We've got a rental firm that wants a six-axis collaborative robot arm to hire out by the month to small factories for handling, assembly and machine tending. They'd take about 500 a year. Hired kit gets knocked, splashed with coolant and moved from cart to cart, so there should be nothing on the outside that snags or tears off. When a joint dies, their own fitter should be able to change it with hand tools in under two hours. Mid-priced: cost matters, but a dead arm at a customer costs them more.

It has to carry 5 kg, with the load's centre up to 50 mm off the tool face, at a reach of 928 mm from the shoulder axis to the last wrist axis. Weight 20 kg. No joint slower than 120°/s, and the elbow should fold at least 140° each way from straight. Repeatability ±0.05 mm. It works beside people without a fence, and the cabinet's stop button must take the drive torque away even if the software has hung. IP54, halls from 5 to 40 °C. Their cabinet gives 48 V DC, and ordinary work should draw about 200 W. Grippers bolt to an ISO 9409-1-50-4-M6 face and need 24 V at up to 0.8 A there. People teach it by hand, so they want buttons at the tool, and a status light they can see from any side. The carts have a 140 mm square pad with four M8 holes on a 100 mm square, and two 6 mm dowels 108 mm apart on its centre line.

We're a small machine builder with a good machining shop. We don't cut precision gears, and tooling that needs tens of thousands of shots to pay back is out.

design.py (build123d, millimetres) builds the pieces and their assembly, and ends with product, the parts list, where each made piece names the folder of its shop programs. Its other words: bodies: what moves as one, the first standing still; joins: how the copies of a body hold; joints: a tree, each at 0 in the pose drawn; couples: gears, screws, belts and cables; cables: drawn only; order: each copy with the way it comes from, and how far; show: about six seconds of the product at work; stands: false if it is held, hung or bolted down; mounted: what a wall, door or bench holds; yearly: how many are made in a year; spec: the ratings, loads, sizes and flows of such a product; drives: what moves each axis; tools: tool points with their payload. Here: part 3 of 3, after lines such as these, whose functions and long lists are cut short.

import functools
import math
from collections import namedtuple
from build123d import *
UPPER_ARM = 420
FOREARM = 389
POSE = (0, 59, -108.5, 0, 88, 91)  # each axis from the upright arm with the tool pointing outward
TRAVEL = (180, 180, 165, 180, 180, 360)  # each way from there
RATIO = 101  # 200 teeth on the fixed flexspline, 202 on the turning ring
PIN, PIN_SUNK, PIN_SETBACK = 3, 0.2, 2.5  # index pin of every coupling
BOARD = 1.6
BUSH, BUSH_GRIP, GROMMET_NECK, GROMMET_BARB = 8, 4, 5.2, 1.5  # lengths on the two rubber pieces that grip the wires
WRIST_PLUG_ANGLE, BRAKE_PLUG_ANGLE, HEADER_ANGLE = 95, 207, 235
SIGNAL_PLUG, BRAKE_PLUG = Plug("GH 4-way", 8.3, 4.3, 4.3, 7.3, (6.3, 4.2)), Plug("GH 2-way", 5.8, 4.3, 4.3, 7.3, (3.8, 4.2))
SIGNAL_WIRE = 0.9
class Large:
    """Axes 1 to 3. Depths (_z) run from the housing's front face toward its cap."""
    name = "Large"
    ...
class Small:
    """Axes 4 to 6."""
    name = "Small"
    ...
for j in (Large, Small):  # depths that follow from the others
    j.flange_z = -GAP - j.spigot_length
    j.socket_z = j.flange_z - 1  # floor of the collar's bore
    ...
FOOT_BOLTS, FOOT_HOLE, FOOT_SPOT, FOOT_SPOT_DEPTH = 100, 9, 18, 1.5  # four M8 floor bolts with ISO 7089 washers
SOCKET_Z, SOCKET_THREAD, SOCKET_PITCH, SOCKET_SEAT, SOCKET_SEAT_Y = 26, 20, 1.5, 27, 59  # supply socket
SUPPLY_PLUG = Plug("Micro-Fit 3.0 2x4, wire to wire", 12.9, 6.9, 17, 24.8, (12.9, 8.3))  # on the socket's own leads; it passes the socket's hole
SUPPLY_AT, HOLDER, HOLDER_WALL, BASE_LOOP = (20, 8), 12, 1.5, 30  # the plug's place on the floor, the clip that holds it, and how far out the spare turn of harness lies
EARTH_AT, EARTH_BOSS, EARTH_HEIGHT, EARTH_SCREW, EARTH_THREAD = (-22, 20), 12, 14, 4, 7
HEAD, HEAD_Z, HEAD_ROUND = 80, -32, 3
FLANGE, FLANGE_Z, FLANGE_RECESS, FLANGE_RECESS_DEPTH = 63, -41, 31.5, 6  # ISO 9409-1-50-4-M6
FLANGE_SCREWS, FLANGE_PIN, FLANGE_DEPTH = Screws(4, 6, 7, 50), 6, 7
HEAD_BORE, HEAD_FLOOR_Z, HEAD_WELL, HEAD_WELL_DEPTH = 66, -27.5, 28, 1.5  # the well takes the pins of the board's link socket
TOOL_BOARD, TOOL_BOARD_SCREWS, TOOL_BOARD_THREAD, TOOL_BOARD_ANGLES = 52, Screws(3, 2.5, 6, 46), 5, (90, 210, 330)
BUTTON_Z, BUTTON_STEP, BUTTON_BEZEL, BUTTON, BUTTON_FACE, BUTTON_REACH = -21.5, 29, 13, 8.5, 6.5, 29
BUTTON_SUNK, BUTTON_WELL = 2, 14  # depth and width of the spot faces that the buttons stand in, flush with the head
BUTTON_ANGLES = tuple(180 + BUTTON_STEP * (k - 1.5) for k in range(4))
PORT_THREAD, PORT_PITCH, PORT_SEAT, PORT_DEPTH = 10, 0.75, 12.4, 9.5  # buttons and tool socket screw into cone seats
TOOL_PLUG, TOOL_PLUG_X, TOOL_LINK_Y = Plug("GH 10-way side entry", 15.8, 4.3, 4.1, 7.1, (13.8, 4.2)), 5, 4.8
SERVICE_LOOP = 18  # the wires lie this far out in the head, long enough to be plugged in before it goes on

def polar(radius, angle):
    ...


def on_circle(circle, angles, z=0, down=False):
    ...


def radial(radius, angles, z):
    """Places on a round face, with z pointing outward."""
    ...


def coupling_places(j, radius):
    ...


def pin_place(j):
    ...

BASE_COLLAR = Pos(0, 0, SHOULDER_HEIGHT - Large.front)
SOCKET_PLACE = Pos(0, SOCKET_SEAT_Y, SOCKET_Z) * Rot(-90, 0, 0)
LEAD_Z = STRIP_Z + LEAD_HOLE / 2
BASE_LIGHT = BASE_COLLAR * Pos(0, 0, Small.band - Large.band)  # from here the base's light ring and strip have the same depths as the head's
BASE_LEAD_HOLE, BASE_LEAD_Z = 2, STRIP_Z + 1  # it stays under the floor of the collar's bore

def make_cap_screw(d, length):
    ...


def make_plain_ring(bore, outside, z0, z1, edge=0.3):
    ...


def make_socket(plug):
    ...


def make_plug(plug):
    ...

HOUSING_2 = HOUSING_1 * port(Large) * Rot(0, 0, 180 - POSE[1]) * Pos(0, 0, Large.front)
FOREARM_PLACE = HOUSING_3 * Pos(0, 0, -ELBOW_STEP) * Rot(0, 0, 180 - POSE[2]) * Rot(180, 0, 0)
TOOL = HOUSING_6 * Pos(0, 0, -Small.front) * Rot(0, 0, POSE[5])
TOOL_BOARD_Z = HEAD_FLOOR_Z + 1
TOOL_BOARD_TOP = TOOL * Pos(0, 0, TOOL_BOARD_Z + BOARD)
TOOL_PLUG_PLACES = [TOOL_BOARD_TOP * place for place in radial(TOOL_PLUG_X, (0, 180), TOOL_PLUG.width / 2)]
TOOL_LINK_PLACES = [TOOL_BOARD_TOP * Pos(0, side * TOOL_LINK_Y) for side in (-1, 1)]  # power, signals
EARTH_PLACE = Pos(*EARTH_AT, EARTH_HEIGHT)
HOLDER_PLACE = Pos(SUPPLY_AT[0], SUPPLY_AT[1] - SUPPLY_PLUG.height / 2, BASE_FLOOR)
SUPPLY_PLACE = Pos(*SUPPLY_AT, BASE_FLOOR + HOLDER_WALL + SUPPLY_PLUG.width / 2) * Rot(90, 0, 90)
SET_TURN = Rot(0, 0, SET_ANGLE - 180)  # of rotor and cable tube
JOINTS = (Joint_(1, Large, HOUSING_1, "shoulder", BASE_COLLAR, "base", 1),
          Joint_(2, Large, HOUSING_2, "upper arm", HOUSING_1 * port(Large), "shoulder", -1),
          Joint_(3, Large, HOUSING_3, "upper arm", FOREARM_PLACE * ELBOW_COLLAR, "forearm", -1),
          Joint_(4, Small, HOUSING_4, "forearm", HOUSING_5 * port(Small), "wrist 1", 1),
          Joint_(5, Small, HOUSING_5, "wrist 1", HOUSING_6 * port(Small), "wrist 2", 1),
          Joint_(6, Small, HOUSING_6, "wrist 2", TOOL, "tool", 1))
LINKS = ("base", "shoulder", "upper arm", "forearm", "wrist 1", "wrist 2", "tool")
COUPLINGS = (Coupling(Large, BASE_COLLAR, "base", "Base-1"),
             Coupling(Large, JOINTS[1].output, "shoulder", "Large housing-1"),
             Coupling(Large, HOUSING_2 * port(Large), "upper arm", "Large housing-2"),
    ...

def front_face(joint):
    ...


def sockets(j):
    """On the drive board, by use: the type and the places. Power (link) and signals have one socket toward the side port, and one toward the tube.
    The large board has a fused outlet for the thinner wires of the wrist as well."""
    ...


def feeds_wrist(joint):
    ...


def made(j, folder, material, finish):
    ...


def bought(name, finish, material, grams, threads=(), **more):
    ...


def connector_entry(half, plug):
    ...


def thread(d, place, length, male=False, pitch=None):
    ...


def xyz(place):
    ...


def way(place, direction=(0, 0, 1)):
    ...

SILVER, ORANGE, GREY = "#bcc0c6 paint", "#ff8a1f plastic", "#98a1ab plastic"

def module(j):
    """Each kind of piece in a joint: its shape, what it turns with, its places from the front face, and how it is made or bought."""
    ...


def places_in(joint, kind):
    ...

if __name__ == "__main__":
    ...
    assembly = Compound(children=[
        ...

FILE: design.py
        *[TOOL * place * make_plain_ring(2.7, 5.5, 0, 1, 0.1) for place in on_circle(TOOL_BOARD_SCREWS.circle, TOOL_BOARD_ANGLES, HEAD_FLOOR_Z)],  # Board spacer
        *[TOOL_BOARD_TOP * place * make_cap_screw(TOOL_BOARD_SCREWS.d, TOOL_BOARD_SCREWS.length) for place in on_circle(TOOL_BOARD_SCREWS.circle, TOOL_BOARD_ANGLES)],  # Tool board screw
        TOOL_LINK_PLACES[0] * make_socket(Small.link_plug),  # Tool link socket-1
        TOOL_LINK_PLACES[0] * make_plug(Small.link_plug),  # Tool link plug-1
        TOOL_LINK_PLACES[1] * make_socket(SIGNAL_PLUG),  # Tool signal socket-1
        TOOL_LINK_PLACES[1] * make_plug(SIGNAL_PLUG),  # Tool signal plug-1
        *[place * make_socket(TOOL_PLUG) for place in TOOL_PLUG_PLACES],  # Head socket
        *[place * make_plug(TOOL_PLUG) for place in TOOL_PLUG_PLACES],  # Head plug
    ])


# ================================================================ the product
def numbered(name, count, start=0):
    return [f"{name}-{start + k + 1}" for k in range(count)]


def named(joint, *kinds):
    """The names of a joint's copies of these kinds."""
    j, names = joint.size, []
    for kind in kinds:
        before = sum(len(places_in(other, kind)) for other in JOINTS[:joint.number - 1] if other.size is j)
        names += numbered(f"{j.name} {kind}", len(places_in(joint, kind)), before)
    return names


CAPS = ["Shoulder cap-1", *numbered("Large cap", 2), *numbered("Small cap", 3)]
BANDS = ["Base ring-1", *numbered("Large band", 4), *numbered("Small band", 4)]
BUTTONS = {"Green": "#35c759 plastic", "Yellow": "#e8d83a plastic", "Blue": "#2f45d0 plastic", "Red": "#d8352a plastic"}
PINS, COUPLING_SEALS = ([name for j in (Large, Small) for name in numbered(f"{j.name} {kind}", sum(c.size is j for c in COUPLINGS))] for kind in ("index pin", "coupling O-ring"))
OUTPUT_COUPLINGS, PORT_COUPLINGS = (0, 1, 4, 6, 7, 8), (1, 2, 3, 5, 6, 7)  # by joint
TOOL_SOCKETS, TOOL_PLUGS = ([f"Tool link {half}-1", f"Tool signal {half}-1", *numbered(f"Head {half}", 2)] for half in ("socket", "plug"))
TOOL_PIECES = ["Tool head-1", "Light ring-1", "Lamp strip-1", *numbered("Button bezel", 4), *(f"{colour} button-1" for colour in BUTTONS), *numbered("Button face", 4),
               "Tool socket-1", "Socket cap-1", "Tool board-1", *numbered("Board spacer", 3), *numbered("Tool board screw", 3), *TOOL_SOCKETS, *TOOL_PLUGS]


def screws_of(k):
    j = COUPLINGS[k].size
    return numbered(f"{j.name} coupling screw", j.coupling.count, j.coupling.count * sum(c.size is j for c in COUPLINGS[:k]))


def pieces():
    port_thread = [thread(PORT_THREAD, Pos(0, 0, (PORT_THREAD - PORT_SEAT) / 2), BUTTON_REACH - HEAD / 2 + 3 + (PORT_SEAT - PORT_THREAD) / 2, True, PORT_PITCH)]
    switch = "sealed push button M10, 24 V 0.1 A"
    entries = {
        "Base": {"folder": "base", "material": "aluminium A356", "finish": "#606165 paint"},
        "Upper arm": {"folder": "upper_arm", "material": "aluminium A356", "finish": SILVER},
        "Forearm": {"folder": "forearm", "material": "aluminium A356", "finish": SILVER},
        "Shoulder cap": made(Large, "cap", "PC-ABS", "#bcc0c6 plastic"),
        "Base ring": made(Large, "band", "rubber EPDM", ORANGE),
        "Tool head": {"folder": "tool_head", "material": "aluminium 6061-T6", "finish": "#8a8b90 anodised aluminium"},
        "Light ring": {"folder": "light_ring", "material": "PC", "finish": "#1fe51f plastic"},
        "Tool board": {"folder": "tool_board", "material": "FR4", "finish": "green plastic"},
        "Supply socket": bought("push-pull panel socket M20, 8-pole, 48 V 25 A, IP67, with leads", "chrome", "brass", 35, [thread(SOCKET_THREAD, Pos(), -12, True, SOCKET_PITCH)]),
        "Supply clip": bought("self-adhesive clip for a 13 wide connector", "white plastic", "PA6", 0.9, flexible=True),
        "Earth lug": bought("toothed ring terminal M4", "tin", "copper", 0.6),
        "Earth screw": {"bought": f"ISO4762 M{EARTH_SCREW}x6"},
        "Lamp strip": bought("flexible LED strip, green, 5 V 1 W, self-adhesive", "white plastic", "silicone", 2),
        "Base light ring": {"folder": "base_light_ring", "material": "PC", "finish": "#1fe51f plastic"},
        "Base lamp strip": bought("flexible LED strip, green, 48 V 2 W, self-adhesive", "white plastic", "silicone", 3),
        "Button bezel": bought(switch, "stainless steel", "stainless steel 304", 4, port_thread),
        **{f"{colour} button": bought(switch, finish, "PC", 0.5) for colour, finish in BUTTONS.items()},
        "Button face": bought(switch, "stainless steel", "stainless steel 304", 0.5),
        "Tool socket": bought("panel socket M8, 8-pole, 24 V 1.5 A, IP67", "chrome", "brass", 6, port_thread),
        "Socket cap": bought("push-on cap for an M8 socket", "#a9abb0 plastic", "TPE", 1),
        "Board spacer": bought("spacer 2.7 x 5.5 x 1, self-adhesive", "white plastic", "PA6", 0.1),
        "Tool board screw": {"bought": f"ISO4762 M{TOOL_BOARD_SCREWS.d}x{TOOL_BOARD_SCREWS.length}"},
        **{f"{use} {half}": connector_entry(half, plug) for use, plug in (("Inline", SUPPLY_PLUG), ("Tool link", Small.link_plug), ("Tool signal", SIGNAL_PLUG), ("Head", TOOL_PLUG))
           for half in ("socket", "plug")},
    }
    for j in (Large, Small):
        entries |= {f"{j.name} {kind}": k.entry for kind, k in module(j).items()}
        entries[f"{j.name} cap"] = made(j, "cap", "PC-ABS", ORANGE)
        entries[f"{j.name} band"] = made(j, "band", "rubber EPDM", GREY)
        entries[f"{j.name} coupling screw"] = {"bought": f"ISO10642 M{j.coupling.d}x{j.coupling.length}"}
        entries[f"{j.name} index pin"] = {"bought": f"ISO2338 {PIN}x{j.pin}"}
        entries[f"{j.name} coupling O-ring"] = {"bought": f"ORING {j.spigot_seal}x{j.cord}"}
    return entries

def bodies():
    groups = {link: [] for link in LINKS} | {f"rotor {joint.number}": [] for joint in JOINTS}
    groups["base"] += ["Base-1", "Supply socket-1", "Supply clip-1", "Inline socket-1", "Inline plug-1", "Earth lug-1", "Earth screw-1", "Base light ring-1", "Base lamp strip-1"]
    groups["upper arm"].append("Upper arm-1")
    groups["forearm"].append("Forearm-1")
    groups["tool"] += TOOL_PIECES
    for joint, cap in zip(JOINTS, CAPS):
        groups[joint.link].append(cap)
        for kind, k in module(joint.size).items():
            groups[{"housing": joint.link, "rotor": f"rotor {joint.number}"}.get(k.rides, joint.output_link)] += named(joint, kind)
    for k, coupling in enumerate(COUPLINGS):
        groups[coupling.link] += [BANDS[k], PINS[k], COUPLING_SEALS[k], *screws_of(k)]
    return groups


def joins():
    # Glue is retaining compound on round metal seats, the backing of gaskets, pads, clip, strip and spacers, and silicone under the light rings, where it also fills the leads' holes.
    fits = (("stator", "motor carrier", "glue"), ("rotor", "motor shaft", "glue"), ("rotor sleeve", "motor shaft", "glue"), ("bearing inner ring", "motor shaft", "press"),
            ("tube bearing outer ring", "motor shaft", "press"), ("shaft seal", "motor carrier", "press"), ("front seal", "output flange", "press"), ("cable tube", "output flange", "press"),
            ("bore snap ring", "motor carrier", "snap"), ("shaft snap ring", "motor shaft", "snap"), ("carrier pin", "housing", "press"), ("tube grommet", "cable tube", "press"),
            ("plate grommet", "guard plate", "snap"), ("cable tie", "plate grommet", "clamp"), ("motor encoder ring", "motor hub", "glue"), ("output encoder ring", "output hub", "glue"),
            ("header", "reader board", "solder"), ("seal track", "housing", "glue"), ("heat pad", "heat plate", "glue"))
    out = [[copy, named(joint, seat)[0], how] for joint in JOINTS for kind, seat, how in fits if kind in module(joint.size) for copy in named(joint, kind)]
    out += [["Base light ring-1", "Base-1", "glue"], ["Base lamp strip-1", "Base-1", "glue"]]
    out += [["Supply clip-1", "Base-1", "glue"], ["Inline socket-1", "Supply clip-1", "clamp"], ["Inline plug-1", "Inline socket-1", "press"]]
    for joint, cap in zip(JOINTS, CAPS):
        out.append([*named(joint, "gasket"), cap, "glue"])
        for use in sockets(joint.size):
            out += [[socket, *named(joint, "drive board"), "solder"] for socket in named(joint, f"{use} socket")]
            out += [[plug, socket, "press"] for plug, socket in zip(named(joint, f"{use} plug"), named(joint, f"{use} socket"))]
    out += [[copy, coupling.collar, "press"] for copies_ in (BANDS, PINS) for copy, coupling in zip(copies_, COUPLINGS)]
    out += [[copy, "Tool head-1", "glue"] for copy in ("Light ring-1", "Lamp strip-1", *numbered("Board spacer", 3))]
    out += [[socket, "Tool board-1", "solder"] for socket in TOOL_SOCKETS]
    return out + [["Socket cap-1", "Tool socket-1", "press"], *([plug, socket, "press"] for plug, socket in zip(TOOL_PLUGS, TOOL_SOCKETS))]


def axes():
    """There are no hard stops: the controller limits each axis, and keeps the links from meeting.
    Each drive keeps its zero and its count of whole turns in its own flash. It stays awake through a stop, and its brake holds the axis while the power is off."""
    out = []
    for joint, angle, travel in zip(JOINTS, POSE, TRAVEL):
        line = {"type": "hinge", "at": xyz(front_face(joint) * Pos(0, 0, joint.size.race_z - 5)), "axis": way(joint.housing, (0, 0, joint.sense))}
        out.append({"name": f"axis {joint.number}", "on": LINKS[joint.number - 1], "moves": LINKS[joint.number], "range": [-travel - angle, travel - angle], **line})
        out.append({"name": f"motor {joint.number}", "on": joint.link, "moves": f"rotor {joint.number}", **line})
    return out


def gearing(joint):
    """On axes 1 and 2 the housing turns round the output flange, on the others the flange turns in the housing."""
    ratio, driven = (RATIO, "rigid ring") if joint.output_link == LINKS[joint.number] else (-RATIO, "flexspline")
    return {"follows": f"motor {joint.number}", "drive": f"axis {joint.number}", "ratio": ratio, "between": named(joint, "wave generator", driven), "unit": True}


# ---------------------------------------------------------------- order of assembly
def put(names, place, direction=(0, 0, 1), travel=160):
    return {"put": list(names), "from": way(place, direction), "travel": travel}


def group(name, first, *steps):
    return {"group": name, "steps": [{"put": list(first)}, *steps]}


def pin_step(k):
    return put([PINS[k]], COUPLINGS[k].place * pin_place(COUPLINGS[k].size), travel=15)


def stretched_on(*names):
    return {"put": list(names), "in_place": "opened"}


def joint_steps(joint):
    """A joint is built on the bench: rotor, cartridge, then housing, output flange, boards, and the length of harness that goes through its tube."""
    n, place = joint.number, front_face(joint)

    def rear(*kinds):
        return put(named(joint, *kinds), place)

    def front(*kinds):
        return put(named(joint, *kinds), place, (0, 0, -1))

    def built(name, sense):
        return put([f"@{name} {n}"], place, (0, 0, sense))

    def aside(name, first, *steps):
        return group(f"{name} {n}", named(joint, first), *steps)

    def locked(kind):
        return put(named(joint, kind), place * SET_TURN, (-1, 0, 0), 70)
    inner, outer = named(joint, "bearing inner ring"), named(joint, "bearing outer ring")
    cooling = [rear("heat plate"), rear("heat screw"), rear("heat pad")] if joint.size is Large else []
    return [
        aside("rotor set", "motor shaft", rear("rotor"), rear("rotor sleeve"), put([inner[1], outer[1]], place), rear("tube bearing inner ring", "tube bearing outer ring")),
        aside("motor encoder", "motor hub", rear("motor encoder ring")),
        # The front bearing goes in by its outer ring. A sleeve backs its inner ring from the front while the shaft is pressed home, so that no force passes the balls.
        aside("cartridge", "motor carrier", put([inner[0], outer[0]], place, (0, 0, -1)), front("bore snap ring"), rear("stator"), built("rotor set", 1), front("shaft snap ring"),
              front("shaft seal"), rear("wave washer"), rear("brake seat"), rear("seat screw"), rear("brake", "brake disc"), rear("brake screw"), built("motor encoder", 1),
              rear("long pillar"), front("carrier O-ring"), front("flexspline", "outer race", "inner race", "rigid ring", "wave generator"), front("cam screw")),
        aside("output", "output flange", rear("front seal"), rear("cable tube"), stretched_on(*named(joint, "rim O-ring")), stretched_on(*named(joint, "sliding ring")),
              stretched_on(COUPLING_SEALS[OUTPUT_COUPLINGS[n - 1]])),
        aside("output encoder", "output hub", front("output encoder ring")),
        aside("reader", "reader board", rear("header")),
        aside("drive", "drive board", rear(*(f"{use} socket" for use in sockets(joint.size)))),
        # Both hubs stay loose until the short pillars hold the reader board. Each is then slid until its ring lies on a feeler on its sensor, and locked.
        # The liner is on the harness before the plugs are, and goes into the tube with it.
        aside("joint", "housing", pin_step(PORT_COUPLINGS[n - 1]), front("carrier pin"), front("seal track"), built("cartridge", -1), front("gear screw"), front("flange O-ring"), built("output", -1),
              front("flange screw"), built("reader", 1), rear("short pillar"), locked("motor set screw"), built("output encoder", 1), locked("output set screw"), *cooling, built("drive", 1),
              rear("top pillar"), rear("guard plate"), rear("plate screw"), rear("motor plug", "brake plug"), front("tube liner"), front("tube grommet"), rear("plate grommet"),
              {"put": named(joint, "cable tie"), "in_place": "tied"}),
    ]


def coupled(name, k, sense):
    """A limb slides into or over a collar, and the coupling's screws go in all round."""
    j, place = COUPLINGS[k].size, COUPLINGS[k].place
    return [put([name], place, (0, 0, sense), 60), *(put([screw], place * at, travel=14) for screw, at in zip(screws_of(k), coupling_places(j, 0)))]


def order():
    buttons = [put([f"Button bezel-{k + 1}", f"{colour} button-1", f"Button face-{k + 1}"], TOOL * radial(0, [angle], 0)[0], travel=20) for k, (colour, angle) in enumerate(zip(BUTTONS, BUTTON_ANGLES))]
    steps = [step for joint in JOINTS for step in joint_steps(joint)]
    steps += [
        group("upper arm tube", ["Upper arm-1"], stretched_on(*COUPLING_SEALS[2:4])),
        group("forearm casting", ["Forearm-1"], pin_step(4), stretched_on(COUPLING_SEALS[5])),
        group("tool electronics", ["Tool board-1"], put(TOOL_SOCKETS, TOOL, travel=20)),
        group("head", ["Tool head-1"], pin_step(8), {"put": ["Lamp strip-1"], "in_place": "wound"}, put(["Light ring-1"], TOOL, travel=30), put(numbered("Board spacer", 3), TOOL, travel=40),
              put(["@tool electronics"], TOOL, travel=40), put(numbered("Tool board screw", 3), TOOL, travel=40), *buttons, put(["Tool socket-1"], TOOL, (1, 0, 0), 20),
              put(["Socket cap-1"], TOOL, (1, 0, 0), 20), put(TOOL_PLUGS[:2], TOOL, travel=30),
              *({"put": [f"Head plug-{k + 1}"], "path": [way(place, (0, 0, TOOL_PLUG.height - 1.6)), way(TOOL, (0, 0, 30))]} for k, place in enumerate(TOOL_PLUG_PLACES))),
        # The supply socket is screwed in with its leads free. Joint 1 is held over the base while its harness is plugged to them, and the pair is then pressed into the clip.
        group("supply plug", ["Inline socket-1"], put(["Inline plug-1"], SUPPLY_PLACE, travel=20)),
        {"put": ["Base-1"]}, pin_step(0), {"put": ["Base lamp strip-1"], "in_place": "wound"}, put(["Base light ring-1"], BASE_COLLAR, travel=30), put(["Supply socket-1"], SOCKET_PLACE, travel=30), put(["Earth lug-1"], EARTH_PLACE, travel=70), put(["Earth screw-1"], EARTH_PLACE, travel=70),
        put(["Supply clip-1"], HOLDER_PLACE, travel=70), put(["@supply plug"], HOLDER_PLACE, travel=70),
    ]
    limbs = (("@joint 1", 1), ("@joint 2", 1), ("@upper arm tube", 1), ("@joint 3", -1), ("@forearm casting", -1), ("@joint 4", -1), ("@joint 5", -1), ("@joint 6", -1), ("@head", -1))
    for k, (name, sense) in enumerate(limbs):
        steps += coupled(name, k, sense)
    # Each band is parked on its link before that coupling is made, and stretched into its groove here
    steps += [stretched_on(band) for band in BANDS]
    for joint, cap in zip(JOINTS, CAPS):
        plugs = named(joint, *(f"{use} plug" for use in sockets(joint.size) if use not in ("motor", "brake")))
        steps.append(group(f"lid {joint.number}", [cap], put(named(joint, "gasket"), joint.housing, (0, 0, -1), 30)))
        steps += [put(names, joint.housing, travel=70) for names in (plugs, [f"@lid {joint.number}"], named(joint, "cap screw"))]
    return steps


# ---------------------------------------------------------------- wiring
def laid(link, place, corners, d):
    """Points along straight runs that are joined by bends of a little over three diameters."""
    corners = [Vector(*corner) for corner in corners]
    runs = [(b - a).normalized() for a, b in zip(corners, corners[1:])]
    spots = [(corners[0], runs[0])]
    for corner, before, after in zip(corners[1:], runs, runs[1:]):
        reach = 3.15 * d * math.tan(math.radians(before.get_angle(after)) / 2)
        spots += [(corner - before * reach, before), (corner + after * reach, after)]
    return [[link, xyz(place * Pos(*at)), way(place, tuple(heading))] for at, heading in [*spots, (corners[-1], runs[-1])]]


def abreast(corners, offset):
    """The corners of one wire, which keeps its place in a bundle round every bend."""
    corners, offset = [Vector(*corner) for corner in corners], Vector(*offset)
    runs = [(b - a).normalized() for a, b in zip(corners, corners[1:])]
    out = [corners[0] + offset]
    for corner, before, after in zip(corners[1:], runs, runs[1:]):
        offset -= before * offset.dot(before + after) / before.dot(before + after)
        out.append(corner + offset)
        offset -= after * offset.dot(after)
    return [tuple(corner) for corner in (*out, corners[-1] + offset)]


def backward(points):
    return [[link, at, [-v for v in heading]] for link, at, heading in points[::-1]]


# The harness is drawn as four wires that lie two by two: power on one side of the bundle, signals on the other.
# Its cores are robot wire: 0.05 strands of copper-tin alloy in FEP, laid loose and greased, with no common jacket, so that each twists by itself in the liner.
# A full turn of axis 6 shears a strand by 0.15 %, half a turn of the others by 0.08 % or less; the alloy yields at about 0.6 %.
Lane = namedtuple("Lane", "colour side row")
LANES = (Lane("red", -1, 1), Lane("black", -1, -1), Lane("white", 1, 1), Lane("orange", 1, -1))


def lane_in(j, lane):
    """Where a wire lies in a bundle of this size."""
    step = j.wire / 2 + 0.05
    return lane.row * step, lane.side * step


def socket_top(j, plug):
    return j.drive_z + BOARD + plug.mated


def mouth(joint, lane, d):
    """Through the bush that grips the wires in the output flange."""
    j, (x, y) = joint.size, lane_in(joint.size, lane)
    return laid(joint.output_link, joint.output, [(x, y, j.boss_z - 1), (x, y, j.boss_z + BUSH + 1)], d)


def through_axis(joint, lane, d):
    """From the bush through the liner, where the wires twist with 3 of slack, and through the tied grommet to the drive board."""
    j, (x, y) = joint.size, lane_in(joint.size, lane)
    plug, places = sockets(j)["signal" if lane.side > 0 else "wrist" if feeds_wrist(joint) else "link"]
    heading = Rot(0, 0, sum(j.axis_angles) / 2)
    at, loop = (heading.inverse() * places[-1]).position, j.plate_z + j.plate + GROMMET_NECK + 3.8 * j.wire - x
    corners = [(x, y, j.plate_z - 2), (x, y, loop), (at.X - x, at.Y, loop), (at.X - x, at.Y, socket_top(j, plug))]
    return mouth(joint, lane, d) + laid(joint.link, front_face(joint) * heading, corners, d)


def through_port(joint, lane, d):
    """From the side port up beside the motor and past the boards' edge. It then leans inward, where the cap is higher, and turns down into its plug."""
    j, (x, y) = joint.size, lane_in(joint.size, lane)
    plug, places = sockets(j)["signal" if lane.side > 0 else "link"]
    at, top, bend = places[0].position, socket_top(j, plug), 3.2 * d + j.wire / 2 + 0.05
    corners = [(j.side + j.band + j.boss_z - 3, y, j.front - x), (j.riser - x, y, j.front - x), (j.riser - x, at.Y / 3 + y, j.drive_z + BOARD + 1),
               (at.X + 1.8 * bend - x, at.Y, top + bend - x), (at.X + x, at.Y, top + bend - x), (at.X + x, at.Y, top)]
    return laid(joint.link, front_face(joint), corners, d)


def base_leads(lane, d):
    """The supply socket's own leads, to the inline plug on the floor."""
    (x, y), end = lane_in(Large, lane), SUPPLY_PLACE.position
    corners = [(0, SOCKET_SEAT_Y - 15, SOCKET_Z), (0, SOCKET_SEAT_Y - 23, SOCKET_Z), (end.X, end.Y + 10, end.Z), tuple(end)]
    return laid("base", Pos(), abreast(corners, (x, 0, y)), d)


def base_loop(lane, d):
    """From the bush of axis 1 once round the cup to the inline plug, so that the joint can be lifted 200 clear before it is unplugged."""
    (x, y), end, r, bush = lane_in(Large, lane), (SUPPLY_PLACE * Pos(0, 0, SUPPLY_PLUG.mated)).position, BASE_LOOP, BASE_COLLAR.position.Z + Large.boss_z - 1
    high = bush - 12
    corners = [(0, 0, bush), (0, 0, high), (r, 0, high), (r, r, high), (-r, r, high), (-r, -r, SOCKET_Z), (end.X, -r - 4, end.Z), tuple(end)]
    return laid("base", Pos(), abreast(corners, (x, y, 0)), d)[1:]


def into_head(lane, d):
    """From the bush of axis 6 round a loop in the tool head to the board."""
    (x, y), side, top = lane_in(Small, lane), lane.side, TOOL_BOARD_Z + BOARD + (SIGNAL_PLUG if lane.side > 0 else Small.link_plug).mated
    low, high, far = Small.boss_z - 5.4 + x, Small.boss_z - 1.7, SERVICE_LOOP + x
    corners = [(x, y, Small.boss_z - 1), (x, y, low), (far, y, low), (far, side * far, high), (-x, side * far, high), (-x, side * TOOL_LINK_Y, high), (-x, side * TOOL_LINK_Y, top)]
    return laid("tool", TOOL, corners, d)[1:]


def harness(lane):
    """One wire's way from the supply socket to the tool board, in the socket's leads and seven lengths that are made and tested with their plugs on.
    The power plug and then the signal plug pass through a joint's tube; bush and grommet close round the wires afterwards. At the elbow a sleeve makes up for the thinner wires."""
    one, two, three, four, five, six = JOINTS
    big, thin = (SIGNAL_WIRE if lane.side > 0 else j.wire for j in (Large, Small))
    x, y = lane_in(Large, lane)
    upper_arm = laid("upper arm", HOUSING_2, [(UPPER_ARM / 2 - 5, x, y), (UPPER_ARM / 2 + 5, x, y)], big)
    elbow = laid("forearm", FOREARM_PLACE, [(-x, y, -15), (-x, y, x), (30, y, x)], thin) + laid("forearm", FOREARM_PLACE, [(FOREARM / 2, -x, y), (FOREARM / 2 + 10, -x, y)], thin)
    return [(big, base_leads(lane, big)),
            (big, backward(base_loop(lane, big)) + through_axis(one, lane, big)),
            (big, backward(through_port(one, lane, big)) + through_axis(two, lane, big)),
            (big, backward(through_port(two, lane, big)) + upper_arm + through_port(three, lane._replace(row=-lane.row), big)),
            (thin, backward(through_axis(three, lane, thin)) + elbow + through_port(four, lane, thin)),
            (thin, backward(through_axis(four, lane, thin)) + through_port(five, lane, thin)),
            (thin, backward(through_axis(five, lane, thin)) + through_port(six, lane, thin)),
            (thin, backward(through_axis(six, lane, thin)) + into_head(lane, thin))]


def drive_leads(joint):
    """Three phases and the thermistor's pair leave the stator's block through the slot in the brake seat; two leads go to the brake."""
    j, place = joint.size, front_face(joint)
    step, root, top = j.lead + 0.2, (j.stator + j.carrier) / 4, socket_top(j, j.motor_plug)
    for lane, d, colour in ((-1.5, j.lead, "yellow"), (-0.5, j.lead, "green"), (0.5, j.lead, "blue"), (1.5, SIGNAL_WIRE, "grey")):
        y, loop, riser = lane * step, top + 3.2 * j.lead, j.board / 2 + j.lead
        corners = [(j.plug_x, j.motor_y + y, top), (j.plug_x, j.motor_y + y, loop), (j.plug_x + 5.6 * j.lead, j.motor_y + y + step, loop), (riser, y - 3.5 * step, j.drive_z + BOARD + 2),
                   (riser, y - 3.5 * step, j.hub_z), (root, y, j.seat_z + 3), (root, y, j.stack_end + j.overhang)]
        yield {"d": d, "finish": f"{colour} plastic", "through": laid(joint.link, place, corners, d)}
    top, riser, coil, plug = socket_top(j, BRAKE_PLUG), j.board / 2 + 2, j.brake_z + j.brake_length * 0.6, sockets(j)["brake"][1][0].position.length
    for y in (-0.6, 0.6):
        corners = [(plug, y, top), (plug, y, top + 3), (riser, y, top + 3), (riser, y, coil), (j.brake / 2, y, coil)]
        yield {"d": SIGNAL_WIRE, "finish": "grey plastic", "through": laid(joint.link, place * Rot(0, 0, BRAKE_PLUG_ANGLE), corners, SIGNAL_WIRE)}


def head_leads():
    """Supply and signals to the tool socket, and two leads each to the lamp strip and the buttons."""
    x, z, ways = TOOL_PLUG_X + TOOL_PLUG.mated, TOOL_BOARD_Z + BOARD + TOOL_PLUG.width / 2, []
    for side in (1, -1):
        ways.append((1.6, [(x, side, z), (x + 4, side, z), (x + 10, side, BUTTON_Z + 1), (BUTTON_REACH, side, BUTTON_Z + 1)]))
        ways.append((0.8, [(-x, side / 2, z), (-x - 3, side / 2, z), (-24, side / 2, LEAD_Z), (-Small.collar / 2, side / 2, LEAD_Z)]))
        for angle, y in zip(BUTTON_ANGLES, (5, 2.5, -2.5, -5)):
            lug = angle - 2 * side
            ways.append((0.8, [(-x, y + side / 2, z), (-x - 2, y + side / 2, z), (*polar(BUTTON_REACH - 4, lug), BUTTON_Z + 1), (*polar(BUTTON_REACH - BUTTON_SUNK, lug), BUTTON_Z + 1)]))
    return [{"d": d, "finish": "grey plastic", "through": laid("tool", TOOL, corners, d)} for d, corners in ways]


def cables():
    out = [{"d": d, "finish": f"{lane.colour} plastic", "through": points} for lane in LANES for d, points in harness(lane)]
    x, y = EARTH_AT
    earth = laid("base", Pos(), [(-3, SOCKET_SEAT_Y - 15, SOCKET_Z - 5), (-3, y + 16, SOCKET_Z - 5), (-3, y, EARTH_HEIGHT + 1.5), (x + 11, y, EARTH_HEIGHT + 1.5)], 2)
    back, top = SOCKET_SEAT_Y - 15, BASE_LIGHT.position.Z + BASE_LEAD_Z  # two leads from the supply socket to the lamp strip round the base
    lamp = [laid("base", Pos(), [(side, back, SOCKET_Z + 5), (side, back - 4, SOCKET_Z + 5), (side, back - 4, top), (side, Large.collar / 2, top)], 0.8) for side in (-0.5, 0.5)]
    out += [{"d": 0.8, "finish": "grey plastic", "through": points} for points in lamp]
    return out + [lead for joint in JOINTS for lead in drive_leads(joint)] + head_leads() + [{"d": 2, "finish": "green plastic", "through": earth}]


def goes_to(angles, seconds):
    return {"move": {f"axis {k + 1}": angle - drawn for k, (angle, drawn) in enumerate(zip(angles, POSE))}, "seconds": seconds}


product = {
    "name": "Six-axis collaborative robot arm, 5 kg",
    "yearly": 500,
    "pieces": pieces(),
    "bodies": bodies(),
    "joins": joins(),
    "joints": axes(),
    "couples": [gearing(joint) for joint in JOINTS],
    # Rated: motor torque less the drag of seals and bearings (0.26 and 0.08 N m), x 101 x an efficiency of 0.75, or the gear's average limit if that is less.
    # Peak: the gear's repeated peak limit. At their peak currents the motors give 208 and 34.8 N m by the same sum.
    "drives": [{"joint": f"axis {joint.number}", "by": named(joint, "stator", "rotor"), "rated": joint.size.rated, "peak": joint.size.peak, "speed": joint.size.speed, "brake": True}
               for joint in JOINTS],
    "tools": [{"on": "Tool head-1", "at": xyz(TOOL * Pos(0, 0, FLANGE_Z)), "payload_kg": 5}],
    # Rails
    #   48 V bus: from the controller's supply and 15 A fuse through the socket and the inline plug in the base; 4 A in ordinary work. The controller's braking resistor holds it under 54 V.
    #   Stop lines A and B, 48 V: from the controller's logic supply, each through a 1 A fuse and a contact of its safety relay.
    #         The controller drops each for a moment in turn, and so finds a short between them or to the bus.
    #   12 V, 10 mA: made on each drive board from line A, for its gate drivers.
    #   5 V, 0.3 A: made on each drive board from the bus or from line A, for its readers; from it 3.3 V twice, for its controller and for its monitor.
    #   12 or 24 V, 1 A, and 5 and 3.3 V: made on the tool board for the tool socket, the lamp strip, and its controller and the buttons.
    #   Lamp line, 48 V, 2 W: from the controller's logic supply through a pole of its own in the supply socket, for the strip round the base. The controller lights it together with the one at the tool.
    # Loads
    #   Motors 1 to 3 (10 A rms rated, 15 A peak) and 4 to 6 (2 A, 3.6 A): the three half bridges of their own drive board, on two contacts a phase (8.5 and 3 A each); yellow, green and blue leads.
    #         The drive limits the current by that and by a thermistor at its power stage. The large stages lose 5.6 W, and have about 5 K/W to the housing through pad and heat plate.
    #         Each phase's shunt is read at its pads by an amplifier of its own, over ±41 and ±8 A. A faulty one shows, since the three currents no longer add up to nothing.
    #   Brakes (0.2 and 0.1 A): fed from line A, through the controller's switch and one that line B holds shut; two grey leads in a plug of their own.
    #         They open one after another, and are then held at half the voltage, with 2.4 and 1.2 W.
    #   Encoders: a sensor on each side of the reader board, each with its own SPI and supply pins in the stacking connector. The drive's controller reads the motor's, and its monitor the output's.
    #   Limits of position, speed and force have two channels. The monitor has its own regulator, crystal, inputs from two of those amplifiers and CAN port, and compares its values with the controller's on a wire between them.
    #         Either can shut down the gate drivers and close the brake, and a dead monitor does so. Both report to the cabinet, which opens the stop lines if they differ or one falls silent.
    #   Stop: the controller's two-channel stop button opens both stop lines, and each alone cuts the drives without any program. Line A takes the supply from gate drivers and brakes;
    #         line B shuts the gate drivers down and opens the brakes' return. No motor can feed these lines, and each drive reads both back, and tries its brake's switches at every start.
    #         The bus stays joined to the braking resistor, so that what the motors return has a sink, and encoders and gripper stay alive.
    #   Release: the controller's hold-to-run button puts its logic supply on both stop lines with the bus off, so that a chosen brake opens without drive power.
    #   Earth: green wire from the supply socket to the lug in the base. The moving links are bonded only through their bearings, which is enough at 48 V.
    "cables": cables(),
    "order": order(),
    "show": [goes_to((-80, -5, -105, 20, 90, 0), 1.3), goes_to((-80, -32, -103, 45, 90, 0), 0.7), {"light": True, "seconds": 0.3}, goes_to((-80, -5, -100, 15, 90, 0), 0.7),
             goes_to((105, 0, -85, 25, 40, 150), 1.8), goes_to((105, -38, -88, 36, 90, 180), 0.9), goes_to(POSE, 1.5)],
    "stands": False,
    "mounted": ["Base-1"],
    "spec": {"grams": 20000, "volts": 48, "watts": 200, "ip": 54, "mates": [["Tool head-1", f"PCD {FLANGE_SCREWS.circle}"], ["Base-1", f"holes {FOOT_BOLTS}"]]},
}
